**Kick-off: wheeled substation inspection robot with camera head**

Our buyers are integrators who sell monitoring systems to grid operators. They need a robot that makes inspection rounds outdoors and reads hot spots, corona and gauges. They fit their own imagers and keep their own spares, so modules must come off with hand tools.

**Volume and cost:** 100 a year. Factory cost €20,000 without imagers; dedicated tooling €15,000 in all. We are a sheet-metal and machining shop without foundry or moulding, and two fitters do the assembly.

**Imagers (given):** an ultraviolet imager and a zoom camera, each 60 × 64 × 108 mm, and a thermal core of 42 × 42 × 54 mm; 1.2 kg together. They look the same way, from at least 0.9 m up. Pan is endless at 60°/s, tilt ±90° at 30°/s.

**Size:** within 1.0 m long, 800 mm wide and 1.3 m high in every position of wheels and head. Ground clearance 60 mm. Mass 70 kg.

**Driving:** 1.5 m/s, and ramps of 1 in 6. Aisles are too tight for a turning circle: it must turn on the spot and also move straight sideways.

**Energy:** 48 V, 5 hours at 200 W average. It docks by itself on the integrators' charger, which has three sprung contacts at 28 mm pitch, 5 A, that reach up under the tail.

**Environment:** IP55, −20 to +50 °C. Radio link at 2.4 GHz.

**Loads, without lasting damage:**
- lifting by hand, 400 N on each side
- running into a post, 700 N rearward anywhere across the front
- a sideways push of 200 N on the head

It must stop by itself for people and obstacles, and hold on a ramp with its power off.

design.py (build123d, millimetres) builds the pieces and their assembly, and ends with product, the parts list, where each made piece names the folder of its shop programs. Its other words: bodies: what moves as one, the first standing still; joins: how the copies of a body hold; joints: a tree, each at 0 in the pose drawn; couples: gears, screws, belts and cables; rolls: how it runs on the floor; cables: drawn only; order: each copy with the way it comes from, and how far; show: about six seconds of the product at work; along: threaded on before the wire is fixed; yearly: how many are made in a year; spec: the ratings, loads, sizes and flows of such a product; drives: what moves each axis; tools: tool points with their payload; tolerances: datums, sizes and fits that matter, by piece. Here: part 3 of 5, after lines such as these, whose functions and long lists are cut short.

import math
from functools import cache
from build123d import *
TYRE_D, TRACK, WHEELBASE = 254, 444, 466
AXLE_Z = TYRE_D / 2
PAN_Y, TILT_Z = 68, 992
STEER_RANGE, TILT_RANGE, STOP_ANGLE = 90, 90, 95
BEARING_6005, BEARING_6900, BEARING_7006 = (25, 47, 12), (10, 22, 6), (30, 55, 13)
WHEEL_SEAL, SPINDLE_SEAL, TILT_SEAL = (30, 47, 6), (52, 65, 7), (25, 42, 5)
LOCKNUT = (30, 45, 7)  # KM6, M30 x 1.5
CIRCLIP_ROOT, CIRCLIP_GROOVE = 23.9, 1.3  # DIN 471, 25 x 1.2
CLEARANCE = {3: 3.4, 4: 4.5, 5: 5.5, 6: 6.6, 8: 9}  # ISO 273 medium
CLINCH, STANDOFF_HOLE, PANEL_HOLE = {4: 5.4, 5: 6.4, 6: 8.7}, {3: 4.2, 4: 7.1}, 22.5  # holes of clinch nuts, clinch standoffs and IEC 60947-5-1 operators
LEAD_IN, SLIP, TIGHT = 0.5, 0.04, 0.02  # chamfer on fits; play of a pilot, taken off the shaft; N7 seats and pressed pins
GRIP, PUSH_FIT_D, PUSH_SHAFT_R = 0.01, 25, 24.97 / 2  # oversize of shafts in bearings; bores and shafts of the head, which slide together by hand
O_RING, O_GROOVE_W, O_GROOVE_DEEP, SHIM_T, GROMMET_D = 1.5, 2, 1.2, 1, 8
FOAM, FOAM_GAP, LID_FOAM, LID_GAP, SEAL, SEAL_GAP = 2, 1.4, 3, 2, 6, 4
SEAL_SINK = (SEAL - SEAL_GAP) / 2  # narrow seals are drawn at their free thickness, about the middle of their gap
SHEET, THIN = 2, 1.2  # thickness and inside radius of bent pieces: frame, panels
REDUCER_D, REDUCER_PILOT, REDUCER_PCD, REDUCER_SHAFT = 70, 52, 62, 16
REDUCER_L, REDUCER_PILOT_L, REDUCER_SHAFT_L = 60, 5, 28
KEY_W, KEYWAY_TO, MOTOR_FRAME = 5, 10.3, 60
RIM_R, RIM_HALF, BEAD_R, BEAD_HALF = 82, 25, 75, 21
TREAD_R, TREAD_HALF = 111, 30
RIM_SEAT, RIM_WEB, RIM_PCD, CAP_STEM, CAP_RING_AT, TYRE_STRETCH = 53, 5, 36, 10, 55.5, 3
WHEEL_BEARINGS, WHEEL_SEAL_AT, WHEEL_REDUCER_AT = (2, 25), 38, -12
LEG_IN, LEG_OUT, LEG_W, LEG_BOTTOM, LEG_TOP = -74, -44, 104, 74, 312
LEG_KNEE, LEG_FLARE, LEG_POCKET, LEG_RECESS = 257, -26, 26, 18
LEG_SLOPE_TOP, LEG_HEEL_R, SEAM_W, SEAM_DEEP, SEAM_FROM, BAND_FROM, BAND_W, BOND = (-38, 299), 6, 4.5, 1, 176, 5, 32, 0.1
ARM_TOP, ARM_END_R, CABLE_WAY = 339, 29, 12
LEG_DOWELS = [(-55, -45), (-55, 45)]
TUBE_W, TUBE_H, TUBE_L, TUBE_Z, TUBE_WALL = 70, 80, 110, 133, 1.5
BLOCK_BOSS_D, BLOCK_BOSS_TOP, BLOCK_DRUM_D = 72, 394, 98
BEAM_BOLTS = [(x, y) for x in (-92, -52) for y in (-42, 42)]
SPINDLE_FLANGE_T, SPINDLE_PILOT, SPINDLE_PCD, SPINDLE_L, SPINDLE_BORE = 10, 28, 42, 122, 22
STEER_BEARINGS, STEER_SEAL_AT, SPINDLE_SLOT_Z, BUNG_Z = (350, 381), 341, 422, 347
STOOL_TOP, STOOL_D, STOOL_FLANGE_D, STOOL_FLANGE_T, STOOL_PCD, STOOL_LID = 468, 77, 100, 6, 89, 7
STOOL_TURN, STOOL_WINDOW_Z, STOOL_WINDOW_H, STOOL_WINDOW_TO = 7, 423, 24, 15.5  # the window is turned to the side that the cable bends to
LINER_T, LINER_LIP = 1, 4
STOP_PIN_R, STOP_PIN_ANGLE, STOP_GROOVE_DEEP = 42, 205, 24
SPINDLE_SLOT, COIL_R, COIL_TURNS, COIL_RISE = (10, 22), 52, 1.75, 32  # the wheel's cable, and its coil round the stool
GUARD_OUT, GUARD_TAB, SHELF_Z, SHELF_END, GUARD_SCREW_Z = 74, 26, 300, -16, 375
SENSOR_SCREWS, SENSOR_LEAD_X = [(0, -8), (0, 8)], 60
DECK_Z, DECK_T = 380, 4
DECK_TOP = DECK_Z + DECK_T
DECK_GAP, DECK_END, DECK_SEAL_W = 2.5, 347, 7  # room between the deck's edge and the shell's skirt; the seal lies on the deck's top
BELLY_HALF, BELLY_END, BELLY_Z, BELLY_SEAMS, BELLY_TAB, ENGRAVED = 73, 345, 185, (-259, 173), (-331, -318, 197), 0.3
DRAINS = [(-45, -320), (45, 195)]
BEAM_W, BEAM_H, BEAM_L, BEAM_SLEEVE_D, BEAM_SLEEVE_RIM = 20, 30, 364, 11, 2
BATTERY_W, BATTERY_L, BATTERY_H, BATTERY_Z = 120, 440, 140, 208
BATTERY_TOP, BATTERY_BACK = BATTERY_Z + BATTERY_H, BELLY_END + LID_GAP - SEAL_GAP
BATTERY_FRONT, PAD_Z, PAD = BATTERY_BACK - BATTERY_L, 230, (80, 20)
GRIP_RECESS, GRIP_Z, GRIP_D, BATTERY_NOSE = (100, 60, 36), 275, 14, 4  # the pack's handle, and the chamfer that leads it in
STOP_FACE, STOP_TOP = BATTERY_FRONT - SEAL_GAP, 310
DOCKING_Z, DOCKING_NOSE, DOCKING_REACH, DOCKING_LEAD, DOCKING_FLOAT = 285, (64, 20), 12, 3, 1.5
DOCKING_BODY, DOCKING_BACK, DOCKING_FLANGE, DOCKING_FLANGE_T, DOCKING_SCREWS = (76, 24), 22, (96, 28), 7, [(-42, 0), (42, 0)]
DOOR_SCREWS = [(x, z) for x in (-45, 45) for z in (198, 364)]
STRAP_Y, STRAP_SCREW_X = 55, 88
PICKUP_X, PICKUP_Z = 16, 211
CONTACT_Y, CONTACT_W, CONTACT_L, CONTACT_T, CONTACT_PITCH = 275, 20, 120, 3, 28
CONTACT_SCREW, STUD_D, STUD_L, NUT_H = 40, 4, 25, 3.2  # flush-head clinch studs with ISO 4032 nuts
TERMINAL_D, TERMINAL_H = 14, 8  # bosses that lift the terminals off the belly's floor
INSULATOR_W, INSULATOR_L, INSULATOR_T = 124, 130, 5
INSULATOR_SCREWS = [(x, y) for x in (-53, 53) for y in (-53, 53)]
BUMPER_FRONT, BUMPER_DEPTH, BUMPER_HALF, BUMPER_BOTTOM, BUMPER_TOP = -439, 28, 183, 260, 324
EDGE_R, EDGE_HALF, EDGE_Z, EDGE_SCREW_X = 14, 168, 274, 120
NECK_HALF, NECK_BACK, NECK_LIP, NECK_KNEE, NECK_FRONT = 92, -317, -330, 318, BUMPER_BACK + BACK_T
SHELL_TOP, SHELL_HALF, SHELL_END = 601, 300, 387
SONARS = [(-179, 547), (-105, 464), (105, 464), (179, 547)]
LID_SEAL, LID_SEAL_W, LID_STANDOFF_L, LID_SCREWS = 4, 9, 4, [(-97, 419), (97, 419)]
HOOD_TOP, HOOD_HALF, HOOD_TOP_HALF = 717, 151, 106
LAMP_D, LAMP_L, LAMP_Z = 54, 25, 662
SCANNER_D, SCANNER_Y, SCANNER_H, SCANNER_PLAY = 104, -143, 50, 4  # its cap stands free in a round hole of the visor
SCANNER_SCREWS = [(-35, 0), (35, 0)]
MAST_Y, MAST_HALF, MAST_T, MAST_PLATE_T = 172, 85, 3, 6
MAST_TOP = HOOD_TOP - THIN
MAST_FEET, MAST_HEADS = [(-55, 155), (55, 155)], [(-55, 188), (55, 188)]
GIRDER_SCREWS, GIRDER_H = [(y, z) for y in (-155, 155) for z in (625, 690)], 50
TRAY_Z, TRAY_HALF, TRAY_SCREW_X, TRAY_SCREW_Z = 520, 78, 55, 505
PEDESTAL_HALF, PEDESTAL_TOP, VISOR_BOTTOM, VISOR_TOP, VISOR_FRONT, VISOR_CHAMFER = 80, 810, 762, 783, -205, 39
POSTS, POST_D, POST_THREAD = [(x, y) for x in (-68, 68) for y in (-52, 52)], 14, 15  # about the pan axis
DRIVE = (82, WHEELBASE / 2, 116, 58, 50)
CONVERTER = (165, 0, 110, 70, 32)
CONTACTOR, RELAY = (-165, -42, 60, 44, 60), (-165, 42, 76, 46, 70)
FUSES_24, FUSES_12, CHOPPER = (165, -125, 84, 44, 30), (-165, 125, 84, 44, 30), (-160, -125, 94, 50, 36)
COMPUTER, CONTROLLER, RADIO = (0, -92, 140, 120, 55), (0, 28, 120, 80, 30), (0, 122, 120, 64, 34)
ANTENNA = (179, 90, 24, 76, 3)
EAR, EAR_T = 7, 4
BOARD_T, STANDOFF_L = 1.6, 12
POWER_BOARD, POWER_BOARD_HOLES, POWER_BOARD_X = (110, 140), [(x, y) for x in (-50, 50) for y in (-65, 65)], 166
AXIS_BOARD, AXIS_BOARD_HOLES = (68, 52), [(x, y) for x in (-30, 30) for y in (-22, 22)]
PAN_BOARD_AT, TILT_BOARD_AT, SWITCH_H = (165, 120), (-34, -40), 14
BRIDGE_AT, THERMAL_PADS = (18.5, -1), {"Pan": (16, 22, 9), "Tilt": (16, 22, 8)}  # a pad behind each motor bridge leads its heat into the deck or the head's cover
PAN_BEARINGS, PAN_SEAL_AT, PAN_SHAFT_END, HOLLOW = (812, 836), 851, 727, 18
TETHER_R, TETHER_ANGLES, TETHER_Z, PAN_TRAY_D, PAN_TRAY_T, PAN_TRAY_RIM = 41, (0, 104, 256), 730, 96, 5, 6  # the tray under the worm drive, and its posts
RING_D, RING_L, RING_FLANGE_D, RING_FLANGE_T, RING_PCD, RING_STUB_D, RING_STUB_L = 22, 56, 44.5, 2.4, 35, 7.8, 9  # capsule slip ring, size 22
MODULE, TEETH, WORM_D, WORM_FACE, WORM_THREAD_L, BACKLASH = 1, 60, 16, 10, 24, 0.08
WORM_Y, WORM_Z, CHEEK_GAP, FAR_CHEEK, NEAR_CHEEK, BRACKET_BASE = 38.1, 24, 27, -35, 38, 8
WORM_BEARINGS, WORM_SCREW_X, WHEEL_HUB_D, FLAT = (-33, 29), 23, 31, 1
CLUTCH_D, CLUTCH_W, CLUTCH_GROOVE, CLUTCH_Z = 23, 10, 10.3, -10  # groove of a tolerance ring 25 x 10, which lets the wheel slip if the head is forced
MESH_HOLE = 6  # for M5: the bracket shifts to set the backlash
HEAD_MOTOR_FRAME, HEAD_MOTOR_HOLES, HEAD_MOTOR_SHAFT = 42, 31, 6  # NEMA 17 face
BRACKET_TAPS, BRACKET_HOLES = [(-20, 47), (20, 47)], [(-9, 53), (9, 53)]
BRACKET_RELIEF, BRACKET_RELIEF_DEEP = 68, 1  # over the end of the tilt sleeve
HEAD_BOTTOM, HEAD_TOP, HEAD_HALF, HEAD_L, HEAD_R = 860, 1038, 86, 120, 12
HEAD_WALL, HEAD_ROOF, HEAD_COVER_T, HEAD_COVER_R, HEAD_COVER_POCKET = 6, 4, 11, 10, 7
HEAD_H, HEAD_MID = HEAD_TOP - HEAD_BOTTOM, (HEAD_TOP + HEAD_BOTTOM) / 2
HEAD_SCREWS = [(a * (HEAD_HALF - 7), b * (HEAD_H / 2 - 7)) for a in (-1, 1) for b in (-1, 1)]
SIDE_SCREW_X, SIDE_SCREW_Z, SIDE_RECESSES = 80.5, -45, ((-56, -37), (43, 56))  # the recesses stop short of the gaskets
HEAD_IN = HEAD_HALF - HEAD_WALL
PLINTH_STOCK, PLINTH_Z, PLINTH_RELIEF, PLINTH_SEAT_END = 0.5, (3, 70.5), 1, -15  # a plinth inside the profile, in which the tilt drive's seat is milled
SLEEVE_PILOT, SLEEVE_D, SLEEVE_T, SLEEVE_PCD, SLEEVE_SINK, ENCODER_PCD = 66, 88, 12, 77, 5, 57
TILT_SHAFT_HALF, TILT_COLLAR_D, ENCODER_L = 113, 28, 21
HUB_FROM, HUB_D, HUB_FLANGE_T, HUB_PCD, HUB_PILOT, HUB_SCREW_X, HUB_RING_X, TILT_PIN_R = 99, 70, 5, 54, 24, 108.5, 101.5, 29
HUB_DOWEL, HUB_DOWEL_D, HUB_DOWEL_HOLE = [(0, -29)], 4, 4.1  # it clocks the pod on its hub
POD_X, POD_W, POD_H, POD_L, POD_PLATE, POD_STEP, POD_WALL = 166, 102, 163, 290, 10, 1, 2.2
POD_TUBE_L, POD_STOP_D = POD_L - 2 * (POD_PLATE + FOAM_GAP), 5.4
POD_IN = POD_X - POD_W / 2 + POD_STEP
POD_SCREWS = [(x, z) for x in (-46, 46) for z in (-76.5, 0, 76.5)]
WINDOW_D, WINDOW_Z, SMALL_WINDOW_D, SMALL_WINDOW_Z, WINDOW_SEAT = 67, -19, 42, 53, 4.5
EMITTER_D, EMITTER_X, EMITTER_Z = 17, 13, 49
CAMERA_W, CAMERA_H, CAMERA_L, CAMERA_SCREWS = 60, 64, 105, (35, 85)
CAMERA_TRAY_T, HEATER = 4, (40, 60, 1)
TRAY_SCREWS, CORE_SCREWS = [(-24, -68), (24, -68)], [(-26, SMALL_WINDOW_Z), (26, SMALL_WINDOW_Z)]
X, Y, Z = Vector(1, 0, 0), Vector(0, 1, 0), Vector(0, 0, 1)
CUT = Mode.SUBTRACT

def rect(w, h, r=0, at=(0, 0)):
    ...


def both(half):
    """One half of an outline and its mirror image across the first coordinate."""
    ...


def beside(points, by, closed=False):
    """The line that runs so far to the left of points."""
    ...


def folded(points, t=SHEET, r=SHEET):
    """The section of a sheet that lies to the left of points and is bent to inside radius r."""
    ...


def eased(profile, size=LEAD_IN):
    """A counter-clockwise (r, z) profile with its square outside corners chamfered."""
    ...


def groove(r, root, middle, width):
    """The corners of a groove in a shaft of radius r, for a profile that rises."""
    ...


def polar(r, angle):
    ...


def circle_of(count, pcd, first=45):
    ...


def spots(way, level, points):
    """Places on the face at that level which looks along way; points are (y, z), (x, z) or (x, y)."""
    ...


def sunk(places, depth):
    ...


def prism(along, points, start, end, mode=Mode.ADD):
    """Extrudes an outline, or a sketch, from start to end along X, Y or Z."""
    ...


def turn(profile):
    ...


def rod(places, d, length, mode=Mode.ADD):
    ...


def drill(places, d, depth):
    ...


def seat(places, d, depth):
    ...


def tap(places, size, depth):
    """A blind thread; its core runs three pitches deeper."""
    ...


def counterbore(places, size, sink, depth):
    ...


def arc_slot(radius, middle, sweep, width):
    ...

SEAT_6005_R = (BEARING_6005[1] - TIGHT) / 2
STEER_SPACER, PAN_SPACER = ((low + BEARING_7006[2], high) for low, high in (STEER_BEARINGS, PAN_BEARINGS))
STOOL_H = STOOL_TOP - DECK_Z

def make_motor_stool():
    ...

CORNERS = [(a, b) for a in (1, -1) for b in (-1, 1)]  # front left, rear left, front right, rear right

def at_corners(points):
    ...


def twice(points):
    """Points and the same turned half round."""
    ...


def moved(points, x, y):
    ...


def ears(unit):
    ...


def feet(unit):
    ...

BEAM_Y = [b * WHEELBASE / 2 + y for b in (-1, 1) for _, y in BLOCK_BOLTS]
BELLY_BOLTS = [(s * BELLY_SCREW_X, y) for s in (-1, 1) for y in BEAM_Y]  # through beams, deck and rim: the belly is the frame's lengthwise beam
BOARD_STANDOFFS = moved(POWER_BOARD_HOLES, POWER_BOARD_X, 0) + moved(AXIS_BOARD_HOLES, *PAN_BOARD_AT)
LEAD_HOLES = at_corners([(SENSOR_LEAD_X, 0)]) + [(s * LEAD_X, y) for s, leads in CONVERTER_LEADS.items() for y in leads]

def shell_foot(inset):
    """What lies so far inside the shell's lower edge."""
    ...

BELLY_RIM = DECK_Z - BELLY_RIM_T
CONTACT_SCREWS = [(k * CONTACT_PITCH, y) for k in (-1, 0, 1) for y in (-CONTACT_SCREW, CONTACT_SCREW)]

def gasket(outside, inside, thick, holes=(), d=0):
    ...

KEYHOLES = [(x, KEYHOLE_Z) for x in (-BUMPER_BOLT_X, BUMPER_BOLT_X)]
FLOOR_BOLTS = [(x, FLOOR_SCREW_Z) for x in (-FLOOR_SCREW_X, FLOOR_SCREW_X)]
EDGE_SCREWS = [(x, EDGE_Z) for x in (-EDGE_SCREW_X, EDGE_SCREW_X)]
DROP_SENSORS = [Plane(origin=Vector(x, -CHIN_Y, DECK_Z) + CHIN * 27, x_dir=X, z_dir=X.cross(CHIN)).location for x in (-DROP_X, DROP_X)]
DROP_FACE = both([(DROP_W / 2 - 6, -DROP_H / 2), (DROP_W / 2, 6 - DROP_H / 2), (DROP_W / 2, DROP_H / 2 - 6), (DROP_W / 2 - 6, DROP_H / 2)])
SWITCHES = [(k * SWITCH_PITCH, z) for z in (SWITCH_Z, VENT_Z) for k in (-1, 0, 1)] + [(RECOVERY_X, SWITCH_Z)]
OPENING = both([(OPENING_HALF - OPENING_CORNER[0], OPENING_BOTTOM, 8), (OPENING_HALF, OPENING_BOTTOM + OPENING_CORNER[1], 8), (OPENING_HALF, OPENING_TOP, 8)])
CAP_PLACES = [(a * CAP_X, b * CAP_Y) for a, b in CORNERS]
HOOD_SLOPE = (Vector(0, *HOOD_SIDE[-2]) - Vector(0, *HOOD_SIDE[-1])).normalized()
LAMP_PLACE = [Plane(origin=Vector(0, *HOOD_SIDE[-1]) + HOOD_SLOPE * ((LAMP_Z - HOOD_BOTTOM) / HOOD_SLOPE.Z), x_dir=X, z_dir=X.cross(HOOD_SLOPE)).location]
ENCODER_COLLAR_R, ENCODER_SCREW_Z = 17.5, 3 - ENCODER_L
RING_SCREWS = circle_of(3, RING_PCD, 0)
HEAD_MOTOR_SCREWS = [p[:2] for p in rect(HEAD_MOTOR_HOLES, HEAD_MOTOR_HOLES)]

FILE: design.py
@cache
def make_worm_bracket():
    half = HEAD_MOTOR_FRAME / 2
    with BuildPart() as part:
        prism(Z, rect(NEAR_CHEEK - FAR_CHEEK, 2 * half, at=((NEAR_CHEEK + FAR_CHEEK) / 2, WORM_Y)), 0, WORM_Z + half)
        prism(Z, rect(2 * CHEEK_GAP, 4 * half, at=(0, WORM_Y)), BRACKET_BASE, WORM_Z + half, CUT)
        prism(Z, rect(2 * CHEEK_GAP, 52, 7), 0, BRACKET_BASE, CUT)
        drill(spots(-Z, 0, [(0, 0)]), BRACKET_RELIEF, BRACKET_RELIEF_DEEP)
        axis = spots(X, NEAR_CHEEK, [(WORM_Y, WORM_Z)])
        seat(axis, BEARING_6900[1] - TIGHT / 2, NEAR_CHEEK - WORM_BEARINGS[0])
        drill(axis, 18, NEAR_CHEEK - FAR_CHEEK)
        drill(spots(X, NEAR_CHEEK, moved(HEAD_MOTOR_SCREWS, WORM_Y, WORM_Z)), 3, NEAR_CHEEK - CHEEK_GAP)
        drill(spots(Z, BRACKET_BASE, BRACKET_TAPS), 5, BRACKET_BASE)
        drill(spots(Z, BRACKET_BASE, BRACKET_HOLES), MESH_HOLE, BRACKET_BASE)
    return part.part


# ---------------------------------------------------------------- Head

TILT_UP = TILT_Z - HEAD_MID
HEAD_OUTSIDE = rect(2 * HEAD_HALF, HEAD_H, HEAD_R)
HEAD_INSIDE = both([
    (HEAD_HALF - 13, HEAD_WALL - HEAD_H / 2, 2), (HEAD_HALF - 13, 12 - HEAD_H / 2, 2), (HEAD_IN, 12 - HEAD_H / 2, 2),
    (HEAD_IN, SIDE_SCREW_Z - 5, 1), (SIDE_SCREW_X - 5, SIDE_SCREW_Z - 5, 2), (SIDE_SCREW_X - 5, SIDE_SCREW_Z + 5, 2), (HEAD_IN, SIDE_SCREW_Z + 5, 1),
    (HEAD_IN, PLINTH_Z[0] - PLINTH_STOCK), (HEAD_IN - PLINTH_STOCK, PLINTH_Z[0]), (HEAD_IN - PLINTH_STOCK, PLINTH_Z[1]), (HEAD_IN + PLINTH_RELIEF, PLINTH_Z[1] + PLINTH_STOCK + PLINTH_RELIEF),
    (HEAD_IN + PLINTH_RELIEF, HEAD_H / 2 - 10.5, 0.5), (HEAD_HALF - 13, HEAD_H / 2 - 10.5, 2), (HEAD_HALF - 13, HEAD_H / 2 - HEAD_ROOF, 2)])
SIDE_SCREWS = both([(SIDE_SCREW_X, SIDE_SCREW_Z)])
TILT_BRACKET_SCREWS = [(-y, TILT_UP - x) for x, y in BRACKET_TAPS]


@cache
def make_head_housing():
    with BuildPart() as part:
        prism(Y, HEAD_OUTSIDE, -HEAD_L / 2, HEAD_L / 2)
        prism(Y, HEAD_INSIDE, -HEAD_L / 2, HEAD_L / 2, CUT)
        prism(Y, rect(2 * HEAD_WALL, PLINTH_Z[1] - PLINTH_Z[0] + 4, at=(HEAD_IN - HEAD_WALL, sum(PLINTH_Z) / 2)), -HEAD_L / 2, PLINTH_SEAT_END, CUT)  # milled to size from the faced side
        for s in (-1, 1):
            seat(spots(X * s, s * HEAD_HALF, [(0, TILT_UP)]), SLEEVE_PILOT, HEAD_WALL + PLINTH_STOCK)
            drill(spots(X * s, s * HEAD_HALF, moved(circle_of(4, SLEEVE_PCD), 0, TILT_UP)), 4, HEAD_WALL + PLINTH_STOCK)
            for y in (-14, 10, 34):
                prism(X, rect(7, 58, 3.5, (y, -34)), s * HEAD_HALF, s * (HEAD_HALF - 2.5), CUT)
            for start, end in SIDE_RECESSES:
                prism(X, rect(end - start, 11, 5.5, ((start + end) / 2, SIDE_SCREW_Z)), s * HEAD_HALF, s * (HEAD_HALF - 2.5), CUT)
            tap(spots(Y * s, s * HEAD_L / 2, HEAD_SCREWS), 4, 10)
            tap(spots(Y * s, s * HEAD_L / 2, SIDE_SCREWS), 3, 8)
        drill(spots(X, HEAD_HALF, TILT_BRACKET_SCREWS), MESH_HOLE, HEAD_WALL)
        seat(spots(-Z, -HEAD_H / 2, [(0, 0)]), SPINDLE_PILOT, HEAD_WALL)
        drill(spots(-Z, -HEAD_H / 2, circle_of(4, SPINDLE_PCD)), CLEARANCE[5], HEAD_WALL)
        drill(spots(Z, HEAD_H / 2, circle_of(4, SPINDLE_PCD)), GROMMET_D, HEAD_ROOF)  # for the driver, and plugged
    return part.part


HEAD_COVER_SEAT, LAND_X, LAND_HALF = 4, HEAD_IN + 2, 72
BOARD_BOSSES = moved(AXIS_BOARD_HOLES, *TILT_BOARD_AT)


@cache
def make_head_cover():
    with BuildPart() as part:
        prism(Z, HEAD_OUTSIDE, 0, HEAD_COVER_T)
        fillet(part.edges().group_by(Axis.Z)[-1], HEAD_COVER_R)
        prism(Z, both([(33, -62, 5), (56, HEAD_H / 2 + 5)]), HEAD_COVER_T - 0.8, HEAD_COVER_T, CUT)
        for s in (-1, 1):
            prism(Z, [(s * 94, -150), (s * 64, -10, 300), (s * 94, 130)], HEAD_COVER_T - 1.5, HEAD_COVER_T, CUT)
        with BuildSketch(Plane.XY.offset(HEAD_COVER_T)):
            with Locations((0, HEAD_H / 2)), GridLocations(11.5, 1, 6, 1):
                SlotOverall(108, 3.2, rotation=90)
        extrude(amount=-2.3, mode=CUT)
        with BuildSketch(Plane.XY.offset(HEAD_COVER_SEAT)):
            with Locations(*[Pos(x, y) * Rot(0, 0, math.copysign(90, y) - math.copysign(45, x * y)) * Pos(8, 0) for x, y in HEAD_SCREWS]):
                SlotOverall(25, 9)
            with Locations(*both([(SIDE_SCREW_X + 8, SIDE_SCREW_Z)])):
                SlotOverall(25, 9)
        extrude(amount=HEAD_COVER_T, mode=CUT)
        drill(spots(-Z, 0, HEAD_SCREWS), CLEARANCE[4], HEAD_COVER_SEAT)
        drill(spots(-Z, 0, SIDE_SCREWS), CLEARANCE[3], HEAD_COVER_SEAT)
        # lands that set the gasket's squeeze, and a pocket with bosses for the axis board or the Ethernet switch
        for s in (-1, 1):
            for start, end in ((-LAND_HALF, SIDE_SCREW_Z - 8), (SIDE_SCREW_Z + 8, LAND_HALF)):
                prism(Z, rect(8, end - start, 2, (s * (LAND_X - 4), (start + end) / 2)), -FOAM_GAP, 0)
        prism(Z, rect(2 * HEAD_HALF - 24, HEAD_H - 24, 10), 0, HEAD_COVER_POCKET, CUT)
        rod(spots(-Z, 0, BOARD_BOSSES), 7, HEAD_COVER_POCKET)
        tap(spots(-Z, 0, BOARD_BOSSES), 3, 6)
    return part.part


@cache
def make_head_gasket():
    corner = [(LAND_X + 0.4, LAND_HALF + 2, 1), (LAND_X - 9, LAND_HALF + 2, 2), (LAND_X - 12, HEAD_H / 2 - 8, 2)]
    lobe = [(LAND_X + 0.4, SIDE_SCREW_Z - 7, 1), (SIDE_SCREW_X - 6, SIDE_SCREW_Z - 7, 2), (SIDE_SCREW_X - 6, SIDE_SCREW_Z + 7, 2), (LAND_X + 0.4, SIDE_SCREW_Z + 7, 1)]
    return gasket(HEAD_OUTSIDE, both([(x, -y, r) for x, y, r in corner[::-1]] + lobe + corner), FOAM, HEAD_SCREWS + SIDE_SCREWS, CLEARANCE[4])


SLEEVE = eased([
    (SEAT_6005_R, -HEAD_WALL), ((SLEEVE_PILOT - SLIP) / 2, -HEAD_WALL), ((SLEEVE_PILOT - SLIP) / 2, 0), (SLEEVE_D / 2, 0), (SLEEVE_D / 2, SLEEVE_T),
    (TILT_SEAL[1] / 2, SLEEVE_T), (TILT_SEAL[1] / 2, BEARING_6005[2] - HEAD_WALL), (SEAT_6005_R, BEARING_6005[2] - HEAD_WALL)])


@cache
def make_tilt_sleeve():
    with BuildPart() as part:
        turn(SLEEVE)
        counterbore(spots(Z, SLEEVE_T, circle_of(4, SLEEVE_PCD)), 4, SLEEVE_SINK, SLEEVE_T)
        prism(Z, arc_slot(TILT_PIN_R, 0, STOP_ANGLE, 6), SLEEVE_T - 4, SLEEVE_T, CUT)
        tap(spots(-Z, -HEAD_WALL, circle_of(2, ENCODER_PCD, 90)), 3, 7)
    return part.part


TILT_WHEEL_X = HEAD_IN - WORM_Z
TILT_COLLAR = (ENCODER_L + SHIM_T - HEAD_IN, TILT_WHEEL_X - WORM_FACE / 2)
HUB_RING_R = PUSH_FIT_D / 2 - O_GROOVE_DEEP
TILT_SHAFT = eased([
    (HOLLOW / 2, -TILT_SHAFT_HALF), (PUSH_SHAFT_R, -TILT_SHAFT_HALF), *groove(PUSH_SHAFT_R, HUB_RING_R, -HUB_RING_X, O_GROOVE_W), (PUSH_SHAFT_R, TILT_COLLAR[0]),
    *((TILT_COLLAR_D / 2, z) for z in TILT_COLLAR), (PUSH_SHAFT_R, TILT_COLLAR[1]), *groove(PUSH_SHAFT_R, CLUTCH_D / 2, TILT_WHEEL_X - CLUTCH_Z, CLUTCH_GROOVE),
    *groove(PUSH_SHAFT_R, HUB_RING_R, HUB_RING_X, O_GROOVE_W), (PUSH_SHAFT_R, TILT_SHAFT_HALF), (HOLLOW / 2, TILT_SHAFT_HALF)])


@cache
def make_tilt_shaft():
    with BuildPart() as part:
        turn(TILT_SHAFT)
        for z in (-HUB_SCREW_X, HUB_SCREW_X):
            prism(X, rect(20, 7, at=(0, z)), -13, FLAT - 12.5, CUT)
        prism(X, rect(10, 44, 5), 0, TILT_COLLAR_D / 2, CUT)
    return part.part


HUB_L = POD_IN - HUB_FROM
TILT_HUB = eased([
    (PUSH_FIT_D / 2, 0), (HUB_D / 2, 0), (HUB_D / 2, HUB_L), ((HUB_PILOT - SLIP) / 2, HUB_L), ((HUB_PILOT - SLIP) / 2, HUB_L + 2),
    (HOLLOW / 2, HUB_L + 2), (HOLLOW / 2, TILT_SHAFT_HALF - HUB_FROM), (PUSH_FIT_D / 2, TILT_SHAFT_HALF - HUB_FROM)])


@cache
def make_tilt_hub():
    with BuildPart() as part:
        turn(TILT_HUB)
        counterbore(spots(-Z, 0, circle_of(4, HUB_PCD)), 4, HUB_L - HUB_FLANGE_T, HUB_L)
        drill(spots(Z, HUB_L, [(TILT_PIN_R, 0)]), 5 - TIGHT, HUB_L)
        drill(spots(Z, HUB_L, HUB_DOWEL), HUB_DOWEL_D - TIGHT, HUB_L)
        drill([at for way in (-X, Y) for at in spots(way, sum(way) * HUB_D / 2, [(0, HUB_SCREW_X - HUB_FROM)])], 5, HUB_D / 2)
    return part.part


# ---------------------------------------------------------------- Pods

POD_OUTSIDE = rect(POD_W - 2 * POD_STEP, POD_H - 2 * POD_STEP, 4)


def pod_inside():
    """The void of the profile: ribs for six screws, and a thick band on the side of the hub."""
    x, z, port = POD_W / 2 - POD_STEP - POD_WALL, POD_H / 2 - POD_STEP - POD_WALL, 6.3
    half = [(x - port, 4.5, 1), (x, 4.5, 1), (x, z - port, 1), (x - port, z - port, 1), (x - port, z, 1),
            (port - x, z, 1), (port - x, z - port, 1), (-x, z - port, 1), (-x, 23.5, 1), (port - x, 23.5, 1)]
    return half + [(p[0], -p[1], p[2]) for p in reversed(half)]


@cache
def make_pod_tube():
    with BuildPart() as part:
        prism(Y, POD_OUTSIDE, -POD_TUBE_L / 2, POD_TUBE_L / 2)
        prism(Y, pod_inside(), -POD_TUBE_L / 2, POD_TUBE_L / 2, CUT)
        for s in (-1, 1):
            tap(spots(Y * s, s * POD_TUBE_L / 2, POD_SCREWS), 3, 10)
        drill(spots(-X, POD_IN - POD_X, [(0, 0)]), HUB_PILOT, 10)
        drill(spots(-X, POD_IN - POD_X, circle_of(4, HUB_PCD)), 4, 10)
        drill(spots(-X, POD_IN - POD_X, [(y, x) for x, y in HUB_DOWEL]), HUB_DOWEL_HOLE, 10)
    return part.part


@cache
def make_pod_gasket():
    return gasket(rect(POD_W - POD_STEP, POD_H - POD_STEP, 4.5), pod_inside(), FOAM, POD_SCREWS, POD_STOP_D + 0.2)


def pod_plate():
    prism(Z, rect(POD_W, POD_H, 5), 0, POD_PLATE)
    rod(spots(Z, 0, POD_SCREWS), POD_STOP_D, FOAM_GAP)  # stops that set the gasket's squeeze
    drill(spots(Z, POD_PLATE, POD_SCREWS), CLEARANCE[3], POD_PLATE + FOAM_GAP)
    drill(spots(Z, POD_PLATE, POD_SCREWS), 6, 3.5)


def window_seat(d, z):
    drill(spots(Z, POD_PLATE, [(0, z)]), d, WINDOW_SEAT)
    drill(spots(Z, POD_PLATE, [(0, z)]), d - 8, POD_PLATE)


@cache
def make_pod_back():
    with BuildPart() as part:
        pod_plate()
        prism(Z, rect(POD_W - 20, POD_H - 16, 9), 0, POD_PLATE - 2, CUT)
    return part.part


@cache
def make_left_pod_front():
    with BuildPart() as part:
        pod_plate()
        window_seat(WINDOW_D, WINDOW_Z)
        window_seat(SMALL_WINDOW_D, SMALL_WINDOW_Z)
        tap(spots(-Z, 0, TRAY_SCREWS + CORE_SCREWS), 3, 6)
    return part.part


@cache
def make_right_pod_front():
    with BuildPart() as part:
        pod_plate()
        window_seat(WINDOW_D, WINDOW_Z)
        prism(Z, rect(2 * EMITTER_X + 21, 21, 10.5, (0, EMITTER_Z)), POD_PLATE - 1, POD_PLATE, CUT)
        drill(spots(Z, POD_PLATE, [(x, EMITTER_Z) for x in (-EMITTER_X, EMITTER_X)]), EMITTER_D, POD_PLATE)
        tap(spots(-Z, 0, TRAY_SCREWS), 3, 6)
    return part.part


CAMERA_BOTTOM = WINDOW_Z - CAMERA_H / 2


@cache
def make_camera_tray():
    with BuildPart() as part:
        prism(X, folded([(CAMERA_SCREWS[1] + 10, CAMERA_BOTTOM), (0, CAMERA_BOTTOM), (0, TRAY_SCREWS[0][1] - 7)], CAMERA_TRAY_T, 1.25 * CAMERA_TRAY_T), -32, 32)
        drill(spots(-Y, 0, TRAY_SCREWS), CLEARANCE[3], CAMERA_TRAY_T)
        drill(spots(Z, CAMERA_BOTTOM, [(0, y) for y in CAMERA_SCREWS]), CLEARANCE[4], CAMERA_TRAY_T)
    return part.part


# ---------------------------------------------------------------- Circuit boards

def board(size, holes):
    with BuildPart() as part:
        prism(Z, rect(*size, 2), 0, BOARD_T)
        drill(spots(Z, BOARD_T, holes), 3.2, BOARD_T)
    return part.part

@cache
def make_power_board():
    return board(POWER_BOARD, POWER_BOARD_HOLES)


@cache
def make_axis_board():
    return board(AXIS_BOARD, AXIS_BOARD_HOLES)


# ---------------------------------------------------------------- Bought parts

@cache
def screw(name):
    """A screw of SCREWS, with its origin under the head, or at the top if it is countersunk or headless, and its shank along -z."""
    standard, d, length, _ = SCREWS[name]
    head = {3: 5.5, 4: 7, 5: 8.5, 6: 10, 8: 13}[d] / 2
    top, key = {"ISO4762": (d, 0.8 * d), "ISO7380": (0.55 * d, 0.62 * d), "ISO10642": (0, 0.62 * d), "ISO4026": (0, d / 2)}[standard]
    crown = {"ISO4762": [(d / 2, 0), (head, 0), (head, 0.9 * d), (0.9 * head, d)], "ISO7380": [(d / 2, 0), (0.95 * d, 0), (0.95 * d, 0.1 * d), (0.75 * d, 0.36 * d), (0.4 * d, top)],
             "ISO10642": [(d / 2, -0.62 * d), (1.12 * d, 0)], "ISO4026": [(d / 2, 0)]}[standard]
    with BuildPart() as part:
        turn([(0, -length), (0.38 * d, -length), (d / 2, 0.12 * d - length), *crown, (0, top)])
        prism(Z, circle_of(6, key * 1.15), top - 0.45 * d, top, CUT)
    return part.part


@cache
def sleeve(bore, outside, start, end):
    """Any plain ring: a bearing's ring, a seal, an insert, a standoff."""
    with BuildPart() as part:
        turn([(bore / 2, start), (outside / 2, start), (outside / 2, end), (bore / 2, end)])
    return part.part


RACE = {BEARING_6005: 32, BEARING_6900: 13.8, BEARING_7006: 38}


def inner_ring(size):
    return sleeve(size[0], RACE[size], 0, size[2])


def outer_ring(size):
    return sleeve(RACE[size] + 0.6, size[1], 0, size[2])


@cache
def shaft_seal(size):
    bore, outside, width = size[0] / 2, size[1] / 2, size[2]
    with BuildPart() as part:
        turn([(bore + 0.8, width), (bore, width - 2), (bore, 1), (bore + 1.5, 1), (bore + 1.5, width - 1.5), (outside - 1.5, width - 1.5), (outside - 1.5, 0), (outside, 0), (outside, width)])
    return part.part


@cache
def dowel(d, length):
    with BuildPart() as part:
        turn(eased([(0, 0), (d / 2, 0), (d / 2, length), (0, length)]))
    return part.part


@cache
def make_tyre():
    """With its bore as moulded: it is stretched over the rim."""
    with BuildPart() as part:
        with BuildSketch(Plane.XZ):
            with BuildLine():
                wall = [(BEAD_R - TYRE_STRETCH, BEAD_HALF), (RIM_R, BEAD_HALF), (RIM_R, RIM_HALF), (TREAD_R, TREAD_HALF)]
                Polyline(*[(r, -z) for r, z in reversed(wall)], *wall)
                Spline(wall[-1], (TYRE_D / 2 - 5.5, 20), (TYRE_D / 2, 0), (TYRE_D / 2 - 5.5, -20), (TREAD_R, -TREAD_HALF))
            make_face()
        revolve(axis=Axis.Z)
    return part.part


def gearmotor(frame_l, encoder_l, plug_at):
    """Reducer, square servo motor and encoder cap, from the reducer's face along -z."""
    face = spots(Z, 0, [(0, 0)])
    with BuildPart() as part:
        rod(sunk(face, -REDUCER_PILOT_L), REDUCER_PILOT - SLIP, REDUCER_PILOT_L)
        rod(face, REDUCER_D, REDUCER_L)
        prism(Z, rect(MOTOR_FRAME, MOTOR_FRAME, 8), -REDUCER_L - frame_l, -REDUCER_L)
        rod(sunk(face, REDUCER_L + frame_l), MOTOR_FRAME - 4, encoder_l)
        prism(Z, rect(13, 18, 2, (-36.5, 0)), plug_at - 20, plug_at)
        drill(sunk(face, -REDUCER_PILOT_L), REDUCER_SHAFT + 0.2, 20)
        drill(sunk(face, 9.95), 24.2, 4.1)  # the output's collar runs in here
        drill(spots(Z, 0, circle_of(4, REDUCER_PCD)), 5, 12)
    return part.part


WHEEL_PLUG, STEER_PLUG = -110, -90


@cache
def make_wheel_gearmotor():
    return gearmotor(86, 20, WHEEL_PLUG)


@cache
def make_steering_gearmotor():
    return gearmotor(66, 20, STEER_PLUG)


@cache
def make_reducer_output():
    tip, radius = REDUCER_PILOT_L + REDUCER_SHAFT_L, (REDUCER_SHAFT - 0.024) / 2
    with BuildPart() as part:
        turn(eased([(0, -14), (12, -14), (12, -10), (radius, -10), (radius, tip), (0, tip)]))
        prism(X, rect(KEY_W - 0.02, 20, 2.4, (0, tip - 12)), 5, KEYWAY_TO - 0.3)
    return part.part


HEAD_MOTOR_L, HEAD_MOTOR_D = 80, 36


@cache
def make_head_gearmotor():
    face = spots(Z, 0, [(0, 0)])
    with BuildPart() as part:
        prism(Z, rect(HEAD_MOTOR_FRAME, HEAD_MOTOR_FRAME, 4), -4, 0)
        rod(face, HEAD_MOTOR_D, HEAD_MOTOR_L)
        rod(sunk(face, -2), BEARING_6900[1] - SLIP, 2)
        drill(sunk(face, -2), 15, 1)
        drill(sunk(face, -2), HEAD_MOTOR_SHAFT + 0.2, 12)
        drill(spots(Z, 0, HEAD_MOTOR_SCREWS), CLEARANCE[3], 4)
    return part.part


@cache
def make_head_motor_shaft():
    with BuildPart() as part:
        rod(spots(Z, 18, [(0, 0)]), HEAD_MOTOR_SHAFT - 0.02, 27)
        prism(X, rect(8, 12, at=(0, 13)), HEAD_MOTOR_SHAFT / 2 - 0.5, HEAD_MOTOR_SHAFT, CUT)
    return part.part


@cache
def make_locknut():
    bore, outside, width = LOCKNUT
    with BuildPart() as part:
        turn([(bore / 2, 0), (18.5, 0), (outside / 2, 2), (outside / 2, width), (bore / 2, width)])
        with PolarLocations(outside / 2, 4):
            Box(4, 5, 3 * width, mode=CUT)
    return part.part


@cache
def make_circlip():
    with BuildPart() as part:
        turn([(CIRCLIP_ROOT / 2, -1.2), (14.9, -1.2), (14.9, 0), (CIRCLIP_ROOT / 2, 0)])
        prism(Z, rect(10, 3, at=(-13, 0)), -1.2, 0, CUT)
    return part.part


@cache
def clinch_nut(size):
    shank, (body, height) = CLINCH[size] / 2, {4: (3.95, 2), 5: (4.35, 2), 6: (5.5, 4)}[size]
    with BuildPart() as part:
        turn([(size / 2, -0.9), (shank, -0.9), (shank, 0), (body, 0), (body, height), (size / 2, height)])
    return part.part


@cache
def hex_nut(d, across, height):
    with BuildPart() as part:
        prism(Z, circle_of(6, across / math.cos(math.pi / 6), 0), 0, height)
        drill(spots(Z, height, [(0, 0)]), d, height)
    return part.part


@cache
def o_ring(bore):
    with BuildPart() as part:
        Torus((bore + O_RING) / 2, O_RING / 2)
    return part.part


@cache
def make_deck_seal():
    # it lies round the deck's top, under the shell's sill; the hollow of the profile isn't drawn
    return gasket(shell_foot(DECK_GAP), shell_foot(DECK_GAP + DECK_SEAL_W), SEAL)


@cache
def make_window_liner():
    """A channel of rubber on the whole edge of the stool's window."""
    middle = STOOL_WINDOW_Z - DECK_Z
    with BuildPart() as part:
        add(sleeve(BLOCK_BOSS_D - 2 * LINER_T, STOOL_D + 2 * LINER_T, middle - STOOL_WINDOW_H / 2 - LINER_LIP, middle + STOOL_WINDOW_H / 2 + LINER_LIP))
        prism(X, rect(STOOL_FLANGE_D, STOOL_H, at=(0, middle)), STOOL_WINDOW_TO + LINER_LIP, STOOL_D, CUT)
        prism(X, rect(STOOL_FLANGE_D, STOOL_WINDOW_H - 2 * LINER_T, at=(0, middle)), -STOOL_D, STOOL_WINDOW_TO - LINER_T, CUT)
        add(make_motor_stool(), mode=CUT)
    return part.part


@cache
def make_tolerance_ring():
    """A slit ring of corrugated strip."""
    strip, pitch = 0.3, 22
    root, crest = (CLUTCH_D + strip) / 2, (PUSH_FIT_D - strip + SLIP) / 2
    waves = [polar(r, pitch * (k + share)) for k in range(16) for r, share in ((root, 0), (root, 0.25), (crest, 0.5), (crest, 0.75))]
    with BuildPart() as part:
        prism(Z, beside(waves, -strip / 2) + beside(waves, strip / 2)[::-1], -CLUTCH_W / 2, CLUTCH_W / 2)
    return part.part


@cache
def make_strip_stud():
    with BuildPart() as part:
        turn([(0, 0), (STUD_D / 2, 0), (STUD_D / 2, STUD_L - 0.5), (STUD_D / 2 - 0.5, STUD_L), (0, STUD_L)])
    return part.part


@cache
def make_grommet():
    with BuildPart() as part:
        turn([(1.5, -4), (GROMMET_D / 2, -4), (GROMMET_D / 2, 0), (5.5, 0), (5.5, 1.5, 1), (1.5, 1.5)])
    return part.part


@cache
def make_blanking_plug():
    with BuildPart() as part:
        turn([(0, -5), (GROMMET_D / 2, -5), (GROMMET_D / 2, 0), (5.5, 0), (5.5, 1.2, 1), (0, 1.2)])
    return part.part


@cache
def make_drain_valve():
    with BuildPart() as part:
        turn([(0.3, -9), (1.5, -9), (GROMMET_D / 2, -4), (GROMMET_D / 2, 0), (5.5, 0), (5.5, 0.8), (2.5, 0.8), (2.5, -4)])
    return part.part


@cache
def make_slot_grommet():
    with BuildPart() as part:
        for grow, start, end, mode in ((0.2, -13.9, -10, Mode.ADD), (3, -15, -13.9, Mode.ADD), (-3, -15, -10, CUT)):
            width, length = (size + grow for size in SPINDLE_SLOT)
            prism(X, rect(width, length, width / 2), start, end, mode)
    return part.part


@cache
def make_lid_gasket():
    # the hollow of the profile isn't drawn
    outside, inside = ([(*p, 8 + by) for p in beside(OPENING, -by, closed=True)] for by in (3 + LID_SEAL_W, 3))
    return gasket(outside, inside, LID_SEAL)


@cache
def make_head_lamp():
    """Its base lies on the hood's slope, and its lens looks ahead."""
    with BuildPart() as part:
        rod([Rot(math.degrees(math.acos(HOOD_SLOPE.Z)), 0, 0) * Pos(0, 0, LAMP_L)], LAMP_D, 2 * LAMP_L + 5)
        fillet(part.edges().sort_by(Axis.Z)[-1], 4)
        split(bisect_by=Plane.XY)
        rod(spots(Z, 0, [(0, 0)]), 22, LAMP_STEM)
    return part.part


TETHER_L = PEDESTAL_TOP - TETHER_Z


@cache
def make_tether_post():
    with BuildPart() as part:
        prism(Z, circle_of(6, 8, 30), -TETHER_L, 0)
        rod(spots(Z, 8, [(0, 0)]), 4, 8)
        drill(spots(-Z, -TETHER_L, [(0, 0)]), 4, 10)
    return part.part


SOCKET_H = 8


@cache
def module(unit, fixing, fins=0):
    """A boxed unit on z = 0, with a row of sockets on top, or on the end of a converter, and ears or tapped feet."""
    length, width, height = unit[2:]
    here = (0, 0, length)
    with BuildPart() as part:
        prism(Z, rect(length, width, 3), 0, height)
        for k in range(fins):
            for s in (-1, 1):
                prism(Z, rect(length, 4, at=(0, s * (13 + 8 * k))), height - 10, height, CUT)
        if unit is CONVERTER:
            prism(X, rect(64, 14, at=(0, 20)), -length / 2 - 6, -length / 2)
        else:
            prism(Z, rect(length - 12, 14, 1), height, height + SOCKET_H)
        if fixing == "ears":
            prism(Z, rect(length + 4 * EAR - 2, 24, 3), 0, EAR_T)
            drill(spots(Z, EAR_T, ears(here)), CLEARANCE[4], EAR_T)
        else:
            drill(spots(-Z, 0, feet(here)), 4, 9)
    return part.part


@cache
def pad(length, width, thick):
    """A flat self-adhesive part, which hangs under z = 0."""
    with BuildPart() as part:
        prism(Z, rect(length, width, 3), -thick, 0)
    return part.part


@cache
def make_ethernet_switch():
    with BuildPart() as part:
        add(board(AXIS_BOARD, AXIS_BOARD_HOLES))
        prism(Z, rect(AXIS_BOARD[0] - 6, 28, 1), BOARD_T, SWITCH_H)
    return part.part


@cache
def make_battery():
    """From its rear face, in which its handle is sunk; its contacts lie in a recess of its front."""
    width, height, deep = GRIP_RECESS
    with BuildPart() as part:
        prism(Y, rect(BATTERY_W, BATTERY_H, BATTERY_NOSE + 1, (0, BATTERY_H / 2)), -BATTERY_L, 0)
        chamfer(part.edges().group_by(Axis.Y)[0], BATTERY_NOSE)
        prism(Y, rect(width, height, 6, (0, GRIP_Z - BATTERY_Z)), -deep, 0, CUT)
        rod(spots(X, width / 2, [(-GRIP_D / 2 - 1, GRIP_Z - BATTERY_Z)]), GRIP_D, width)
        prism(Y, rect(*(size + 0.6 for size in DOCKING_NOSE), 4, (0, DOCKING_Z - BATTERY_Z)), -BATTERY_L, DOCKING_REACH + 2 - BATTERY_L, CUT)
    return part.part


@cache
def make_battery_socket():
    """From its flange's face. Its nose floats in the flange, and its chamfer finds the pack's recess."""
    with BuildPart() as part:
        prism(Z, rect(*DOCKING_NOSE, 4), 0, SHEET + SEAL_GAP + DOCKING_REACH)
        chamfer(part.edges().group_by(Axis.Z)[-1], DOCKING_LEAD)
        prism(Z, rect(*DOCKING_FLANGE, 3), -DOCKING_FLANGE_T, 0)
        prism(Z, rect(*DOCKING_BODY, 2), -DOCKING_BACK, 0)
        drill(spots(Z, 0, DOCKING_SCREWS), 4, DOCKING_FLANGE_T)
    return part.part


@cache
def panel_unit(front, back):
    """A unit with an M22 barrel behind the panel, and (r, z) steps in front of it."""
    with BuildPart() as part:
        turn([(0, -back), (11, -back), (11, 0), *front, (0, front[-1][1])])
    return part.part


SONAR = (((13.5, 0), (13.5, 1.2, 0.6), (8, 1.2), (8, 0.6), (7.2, 0.6), (7.2, 1.2)), 20)
PICKUP = (((20, 0), (20, 13, 1), (15, 13), (15, 27), (19.5, 27), (19.5, 38, 1.5)), 14)
STOP_BUTTON = (((15, 0), (15, 10), (9, 10), (9, 17), (20, 17), (20, 30, 7)), 45)
KEY_SWITCH = (((14.5, 0), (14.5, 6), (9, 6), (9, 14, 1)), 40)
PANEL_SOCKET = (((15, 0), (15, 3), (12, 3), (12, 12, 1)), 25)
PUSH_BUTTON = (((14.5, 0), (14.5, 8), (11.5, 8), (11.5, 7)), 40)
VENT_PLUG = (((14, 0), (14, 6, 2)), 12)
DROP_L, LAMP_STEM = 16, 14


@cache
def make_drop_sensor():
    with BuildPart() as part:
        prism(Z, DROP_FACE, 0, 1)
        prism(Z, beside(DROP_FACE, 2.2, closed=True), -DROP_L, 0)
    return part.part


@cache
def make_safety_edge():
    with BuildPart() as part:
        turn([(0, -EDGE_HALF - 8), (EDGE_R + 1.5, -EDGE_HALF - 8, 9), (EDGE_R + 1.5, 10 - EDGE_HALF), (EDGE_R, 10 - EDGE_HALF), (EDGE_R, EDGE_HALF - 10),
              (EDGE_R + 1.5, EDGE_HALF - 10), (EDGE_R + 1.5, EDGE_HALF + 8, 9), (0, EDGE_HALF + 8)])
        split(bisect_by=Plane.XZ)
        drill(spots(Y, 0, [(0, x) for x, _ in EDGE_SCREWS]), 4, 8)
    return part.part


@cache
def make_scanner():
    r = SCANNER_D / 2
    with BuildPart() as part:
        turn([(0, 0), (r, 0), (r, 8), (r - 1, 8), (r - 1, 41), (r, 41), (r, SCANNER_H), (0, SCANNER_H)])
        drill(spots(-Z, 0, SCANNER_SCREWS), 4, 9)
    return part.part


@cache
def make_angle_sensor():
    with BuildPart() as part:
        turn(eased([(0, 0), (12, 0), (12, 8), (0, 8)]))
        drill(spots(-Z, 0, SENSOR_SCREWS), 3, 6)
    return part.part


@cache
def make_slip_ring_stator():
    with BuildPart() as part:
        turn([(0, -RING_L), (RING_D / 2, -RING_L), (RING_D / 2, -RING_FLANGE_T), (RING_FLANGE_D / 2, -RING_FLANGE_T), (RING_FLANGE_D / 2, 0), (0, 0)])
        drill(spots(Z, 0, [(0, 0)]), RING_STUB_D + 0.1, RING_L - 5.9)
        drill(spots(Z, 0, RING_SCREWS), CLEARANCE[4], RING_FLANGE_T)
    return part.part


@cache
def make_encoder_rotor():
    with BuildPart() as part:
        turn([(PUSH_FIT_D / 2, -ENCODER_L), (ENCODER_COLLAR_R, -ENCODER_L), (ENCODER_COLLAR_R, -15), (16, -15), (16, 0), (PUSH_FIT_D / 2, 0)])
        drill(spots(-Y, -ENCODER_COLLAR_R, [(0, ENCODER_SCREW_Z)]), 3, 6)
    return part.part


@cache
def make_encoder_stator():
    with BuildPart() as part:
        turn([(16.1, -14), (24, -14), (24, -2), (32, -2), (32, 0), (17, 0), (17, -1), (16.1, -1)])
        drill(spots(Z, 0, circle_of(2, ENCODER_PCD, 90)), CLEARANCE[3], 2)
    return part.part


@cache
def camera(lens_d):
    with BuildPart() as part:
        prism(Y, rect(CAMERA_W, CAMERA_H, 4, (0, WINDOW_Z)), 14, CAMERA_L)
        rod(spots(-Y, -3, [(0, WINDOW_Z)]), lens_d, 17)
        drill(spots(-Z, CAMERA_BOTTOM, [(0, y) for y in CAMERA_SCREWS]), 4, 8)
    return part.part


CORE_L, EMITTER_L = 50, 14


@cache
def make_thermal_core():
    with BuildPart() as part:
        prism(Z, rect(42, 42, 3), -CORE_L, 0)
        prism(Z, rect(60, 12, 3), -3, 0)
        rod(spots(Z, 4, [(0, 0)]), 30, 4)
        drill(spots(Z, 0, [(x, 0) for x, _ in CORE_SCREWS]), CLEARANCE[3], 3)
    return part.part


@cache
def make_emitter():
    r = EMITTER_D / 2 - 0.05
    with BuildPart() as part:
        turn([(0, -EMITTER_L), (11, -EMITTER_L), (11, 0), (r, 0), (r, POD_PLATE - 0.5, 0.5), (0, POD_PLATE - 0.5)])
    return part.part


# ---------------------------------------------------------------- Where the copies stand

def frame(origin, x_dir, z_dir):
    return Plane(origin=origin, x_dir=x_dir, z_dir=z_dir).location


def on(frames, places):
    return [base * at for base in frames for at in places]


def up(*levels):
    return [Pos(0, 0, z) for z in levels]


HERE, HALF_TURN, FLIP = [Location()], Rot(0, 0, 180), Rot(180, 0, 0)
BOTH_WAYS = [Location(), HALF_TURN]
STEER = [Pos(a * TRACK / 2, b * WHEELBASE / 2) * Rot(0, 0, 90 - 90 * a) for a, b in CORNERS]
WHEELS = on(STEER, [Pos(0, 0, AXLE_Z) * Rot(0, 90, 0)])
CAPS = spots(Z, SHELL_TOP, CAP_PLACES)
STOOLS = on(STEER, [Pos(0, 0, DECK_Z) * Rot(0, 0, STOOL_TURN)])
CONTACTS = [Pos(0, CONTACT_Y, BELLY_Z)]
DOCKING = [frame((0, STOP_FACE - SHEET, DOCKING_Z), -X, Y)]
PAN = [Pos(0, PAN_Y)]
HEAD = [Pos(0, PAN_Y, HEAD_MID)]
HEAD_FACES = [frame((0, PAN_Y + s * (HEAD_L / 2 + FOAM_GAP), HEAD_MID), X * -s, Y * s) for s in (-1, 1)]
SLEEVES = [frame((s * HEAD_HALF, PAN_Y, TILT_Z), -Z, X * s) for s in (1, -1)]
HUBS = on(SLEEVES, up(HUB_FROM - HEAD_HALF))
WORM_DRIVES = [frame((0, PAN_Y, PEDESTAL_TOP), -Y, -Z), frame((HEAD_IN, PAN_Y, TILT_Z), -Z, -X)]  # pan, tilt
WORMS = on(WORM_DRIVES, [frame((0, WORM_Y, WORM_Z), Y, X)])
WORM_WHEELS = [WORM_DRIVES[0] * Pos(0, 0, WORM_Z) * Rot(0, 180, 0), WORM_DRIVES[1] * Pos(0, 0, WORM_Z)]
HEAD_MOTORS = on(WORM_DRIVES, [frame((NEAR_CHEEK, WORM_Y, WORM_Z), Z, -X)])
PODS = [Pos(s * POD_X, PAN_Y, TILT_Z) for s in (1, -1)]  # left, right
POD_TUBES = [pod * way for pod, way in zip(PODS, BOTH_WAYS)]
POD_FRONTS = on(PODS, [frame((0, POD_PLATE - POD_L / 2, 0), X, -Y)])
POD_BACKS = on(PODS, [frame((0, POD_L / 2 - POD_PLATE, 0), -X, Y)])
CAMERAS = on(PODS, [Pos(0, POD_PLATE - POD_L / 2, 0)])
POWER_BOARD_AT = Pos(POWER_BOARD_X, 0, DECK_Z + STANDOFF_L)
AXIS_BOARDS = [Pos(*PAN_BOARD_AT, DECK_Z + STANDOFF_L), HEAD_FACES[0] * Pos(*TILT_BOARD_AT) * FLIP]
HEAD_SWITCH = HEAD_FACES[1] * Pos(*TILT_BOARD_AT) * FLIP
PAN_ENCODER, RING_PLACE = [frame((0, PAN_Y, TETHER_Z), -X, -Z)], on(PAN, up(TETHER_Z - PAN_TRAY_T))
LEG_SLOPE = Vector(LEG_SLOPE_TOP[0] - LEG_OUT, 0, LEG_SLOPE_TOP[1] - LEG_KNEE)
SONAR_PLACES = on(BOTH_WAYS, spots(-Y, -SHELL_END, SONARS))
SWITCH_PLACES = on([HALF_TURN], spots(-Y, -SHELL_END, SWITCHES))
PICKUP_PLACE = spots(-Y, -BELLY_END, [(PICKUP_X, PICKUP_Z)])
TRAY_BOLTS = [(x, TRAY_SCREW_Z) for x in (-TRAY_SCREW_X, TRAY_SCREW_X)]

PLACES = {
    # corners
    "Tyre": WHEELS, "Rim": WHEELS, "Hub cap": WHEELS, "Cap O-ring": on(WHEELS, up(CAP_RING_AT)), "Axle": WHEELS, "Hub carrier": WHEELS,
    "Wheel bearing inner ring": on(WHEELS, up(*WHEEL_BEARINGS)), "Wheel bearing outer ring": on(WHEELS, up(*WHEEL_BEARINGS)),
    "Bearing spacer": WHEELS, "Axle seal": on(WHEELS, up(WHEEL_SEAL_AT)), "Axle circlip": on(WHEELS, up(WHEEL_BEARINGS[0])),
    "Wheel gearmotor": on(WHEELS, up(WHEEL_REDUCER_AT)), "Wheel gearmotor output": on(WHEELS, up(WHEEL_REDUCER_AT)),
    "Leg band": on(STEER, [frame((LEG_OUT, 0, LEG_KNEE), LEG_SLOPE, Y.cross(LEG_SLOPE)) * Pos(0, 0, BOND)]), "Slot grommet": on(STEER, up(SPINDLE_SLOT_Z)),
    "Leg": STEER, "Leg arm": STEER, "Leg cover": STEER, "Leg dowel": on(STEER, spots(Z, LEG_TOP - 10, LEG_DOWELS)),
    "Motor tube": on(STEER, [Pos(LEG_IN - SHEET, 0, TUBE_Z)]), "Tube end": on(STEER, [Pos(LEG_IN - SHEET - TUBE_L, 0, TUBE_Z)]),
    "Steering stop pin": on(STEER, spots(Z, ARM_TOP - 14, [polar(STOP_PIN_R, STOP_PIN_ANGLE)])), "Steering magnet": on(STEER, up(LEG_TOP)),
    "Spindle": on(STEER, up(ARM_TOP)), "Cable bung": on(STEER, up(BUNG_Z)), "Steering block": STEER, "Steering guard": STEER, "Guard cheek": STEER, "Motor stool": STOOLS,
    "Window liner": STOOLS, "Steering spacer": on(STEER, up(STEER_SPACER[0])),
    "Steering bearing inner ring": on(STEER, up(*STEER_BEARINGS)), "Steering bearing outer ring": on(STEER, up(*STEER_BEARINGS)),
    "Spindle seal": on(STEER, [Pos(0, 0, STEER_SEAL_AT + SPINDLE_SEAL[2]) * FLIP]), "Spindle locknut": on(STEER, up(STEER_BEARINGS[1] + BEARING_7006[2])),
    "Steering gearmotor": on(STEER, [Pos(0, 0, STOOL_TOP) * FLIP]), "Steering gearmotor output": on(STEER, [Pos(0, 0, STOOL_TOP) * FLIP]),
    "Steering angle sensor": on(STEER, up(SHELF_Z + SHEET)),
    # frame
    "Deck": HERE, "Cross beam": [Pos(0, y, DECK_TOP + BEAM_H / 2) for y in BEAM_Y],
    "Beam sleeve": spots(Z, DECK_TOP + BEAM_H, at_corners(BEAM_BOLTS) + BELLY_BOLTS), "Deck seal": up(DECK_TOP - SEAL_SINK), "Deck clinch nut": spots(-Z, DECK_Z, twice(MAST_FEET)),
    "Belly rim": HERE, "Rim clinch nut": spots(-Z, BELLY_RIM, BELLY_BOLTS), "Drain valve": spots(Z, BELLY_Z + SHEET, DRAINS),
    "Belly floor": HERE, "Left belly side": HERE, "Right belly side": HERE, "Side box": BOTH_WAYS, "Sound pickup": PICKUP_PLACE,
    "Battery": [Pos(0, BATTERY_BACK, BATTERY_Z)], "Battery rail": on([Pos(0, BATTERY_BACK - BATTERY_L / 2)], BOTH_WAYS), "Battery stop": HERE, "Battery socket": DOCKING,
    "Battery pad": [frame((0, y, PAD_Z), X, way) for y, way in ((STOP_FACE, Y), (BATTERY_BACK + SEAL_GAP, -Y))],
    "Battery strap": [Pos(0, y) for y in (-STRAP_Y, STRAP_Y)], "Battery door": HERE, "Door gasket": [frame((0, BELLY_END + LID_GAP, 0), X, -Y)],
    "Door standoff": spots(Y, BELLY_END - SHEET, DOOR_SCREWS),
    "Contact insulator": CONTACTS, "Charging strip": on(CONTACTS, [Pos(k * CONTACT_PITCH, 0, -INSULATOR_T - CONTACT_T) for k in (-1, 0, 1)]),
    "Strip stud": on(CONTACTS, spots(Z, -INSULATOR_T - CONTACT_T, CONTACT_SCREWS)),
    "Terminal nut": on(CONTACTS, spots(Z, TERMINAL_H, CONTACT_SCREWS) + spots(Z, TERMINAL_H + NUT_H, CONTACT_SCREWS[::2])),  # the leads' ring lugs lie between two nuts, and aren't drawn
    "Belly clinch nut": on(CONTACTS, spots(Z, SHEET, INSULATOR_SCREWS)) + spots(Y, SHEET - BELLY_END, FLOOR_BOLTS),
    "Bumper neck": HERE, "Neck floor": HERE, "Bumper bar": HERE, "Bumper back": HERE, "Left bumper arm": HERE, "Right bumper arm": HERE,
    "Bumper block": [Pos(x, 0) for x, _ in KEYHOLES],
    "Grommet": spots(Z, DECK_TOP, LEAD_HOLES) + [at for y in (NECK_FRONT, -BELLY_END) for at in spots(Y, y + SHEET, [(0, EDGE_Z)])],
    "Safety edge": [Pos(0, BUMPER_FRONT, EDGE_Z) * Rot(0, 90, 0)],
    "Mast girder": BOTH_WAYS, "Girder nut": on(BOTH_WAYS, [at for s in (1, -1) for at in spots(X * -s, s * (MAST_HALF - MAST_T), GIRDER_SCREWS[2:])]),
    "Mast wall": BOTH_WAYS, "Electronics tray": HERE, "Mast plate": HERE, "Head post": on(PAN, spots(Z, MAST_TOP, POSTS)),
    "Tray clinch nut": on(BOTH_WAYS, spots(-Y, MAST_Y - MAST_T - SHEET, TRAY_BOLTS)),
    # electronics
    "Servo drive": [Pos(a * DRIVE[0], b * DRIVE[1], DECK_TOP) for a, b in CORNERS],
    "24 V converter": [Pos(*CONVERTER[:2], DECK_Z) * FLIP], "12 V converter": [HALF_TURN * Pos(*CONVERTER[:2], DECK_Z) * FLIP],
    "Contactor": [Pos(*CONTACTOR[:2], DECK_TOP)], "Safety relay": [Pos(*RELAY[:2], DECK_TOP)],
    "24 V fuse block": [Pos(*FUSES_24[:2], DECK_TOP)], "12 V fuse block": [Pos(*FUSES_12[:2], DECK_TOP)], "Brake chopper": [Pos(*CHOPPER[:2], DECK_TOP)],
    "Computer": [Pos(*COMPUTER[:2], TRAY_Z)], "Motion controller": [Pos(*CONTROLLER[:2], TRAY_Z)], "Radio bridge": [Pos(*RADIO[:2], TRAY_Z)],
    "Antenna": [Pos(s * ANTENNA[0], ANTENNA[1], SHELL_TOP) for s in (1, -1)],
    "Power board": [POWER_BOARD_AT], "Axis board": AXIS_BOARDS, "Board standoff": spots(Z, DECK_Z, BOARD_STANDOFFS), "Ethernet switch": [HEAD_SWITCH],
    "Pan thermal pad": on(AXIS_BOARDS[:1], [Pos(*BRIDGE_AT)]), "Tilt thermal pad": on(AXIS_BOARDS[1:], [Pos(*BRIDGE_AT)]),
    "Laser scanner": [Pos(0, SCANNER_Y, HOOD_TOP)], "Head lamp": LAMP_PLACE, "Ultrasonic sensor": SONAR_PLACES, "Drop sensor": on(BOTH_WAYS, DROP_SENSORS),
    "Charging socket": SWITCH_PLACES[:1], "Emergency stop button": SWITCH_PLACES[1:2], "Main switch": SWITCH_PLACES[2:3],
    "Brake release button": SWITCH_PLACES[3:4], "Vent plug": SWITCH_PLACES[4:5], "Reset button": SWITCH_PLACES[5:6], "Recovery socket": SWITCH_PLACES[6:],
    "Ring nut": on(sunk(SONAR_PLACES + SWITCH_PLACES + LAMP_PLACE, THIN) + sunk(PICKUP_PLACE, SHEET), [FLIP]),
    # shell
    "Shell saddle": HERE, "Left side wall": HERE, "Right side wall": HERE, "Shell sill": HERE, "Nose panel": BOTH_WAYS, "Top panel": HERE,
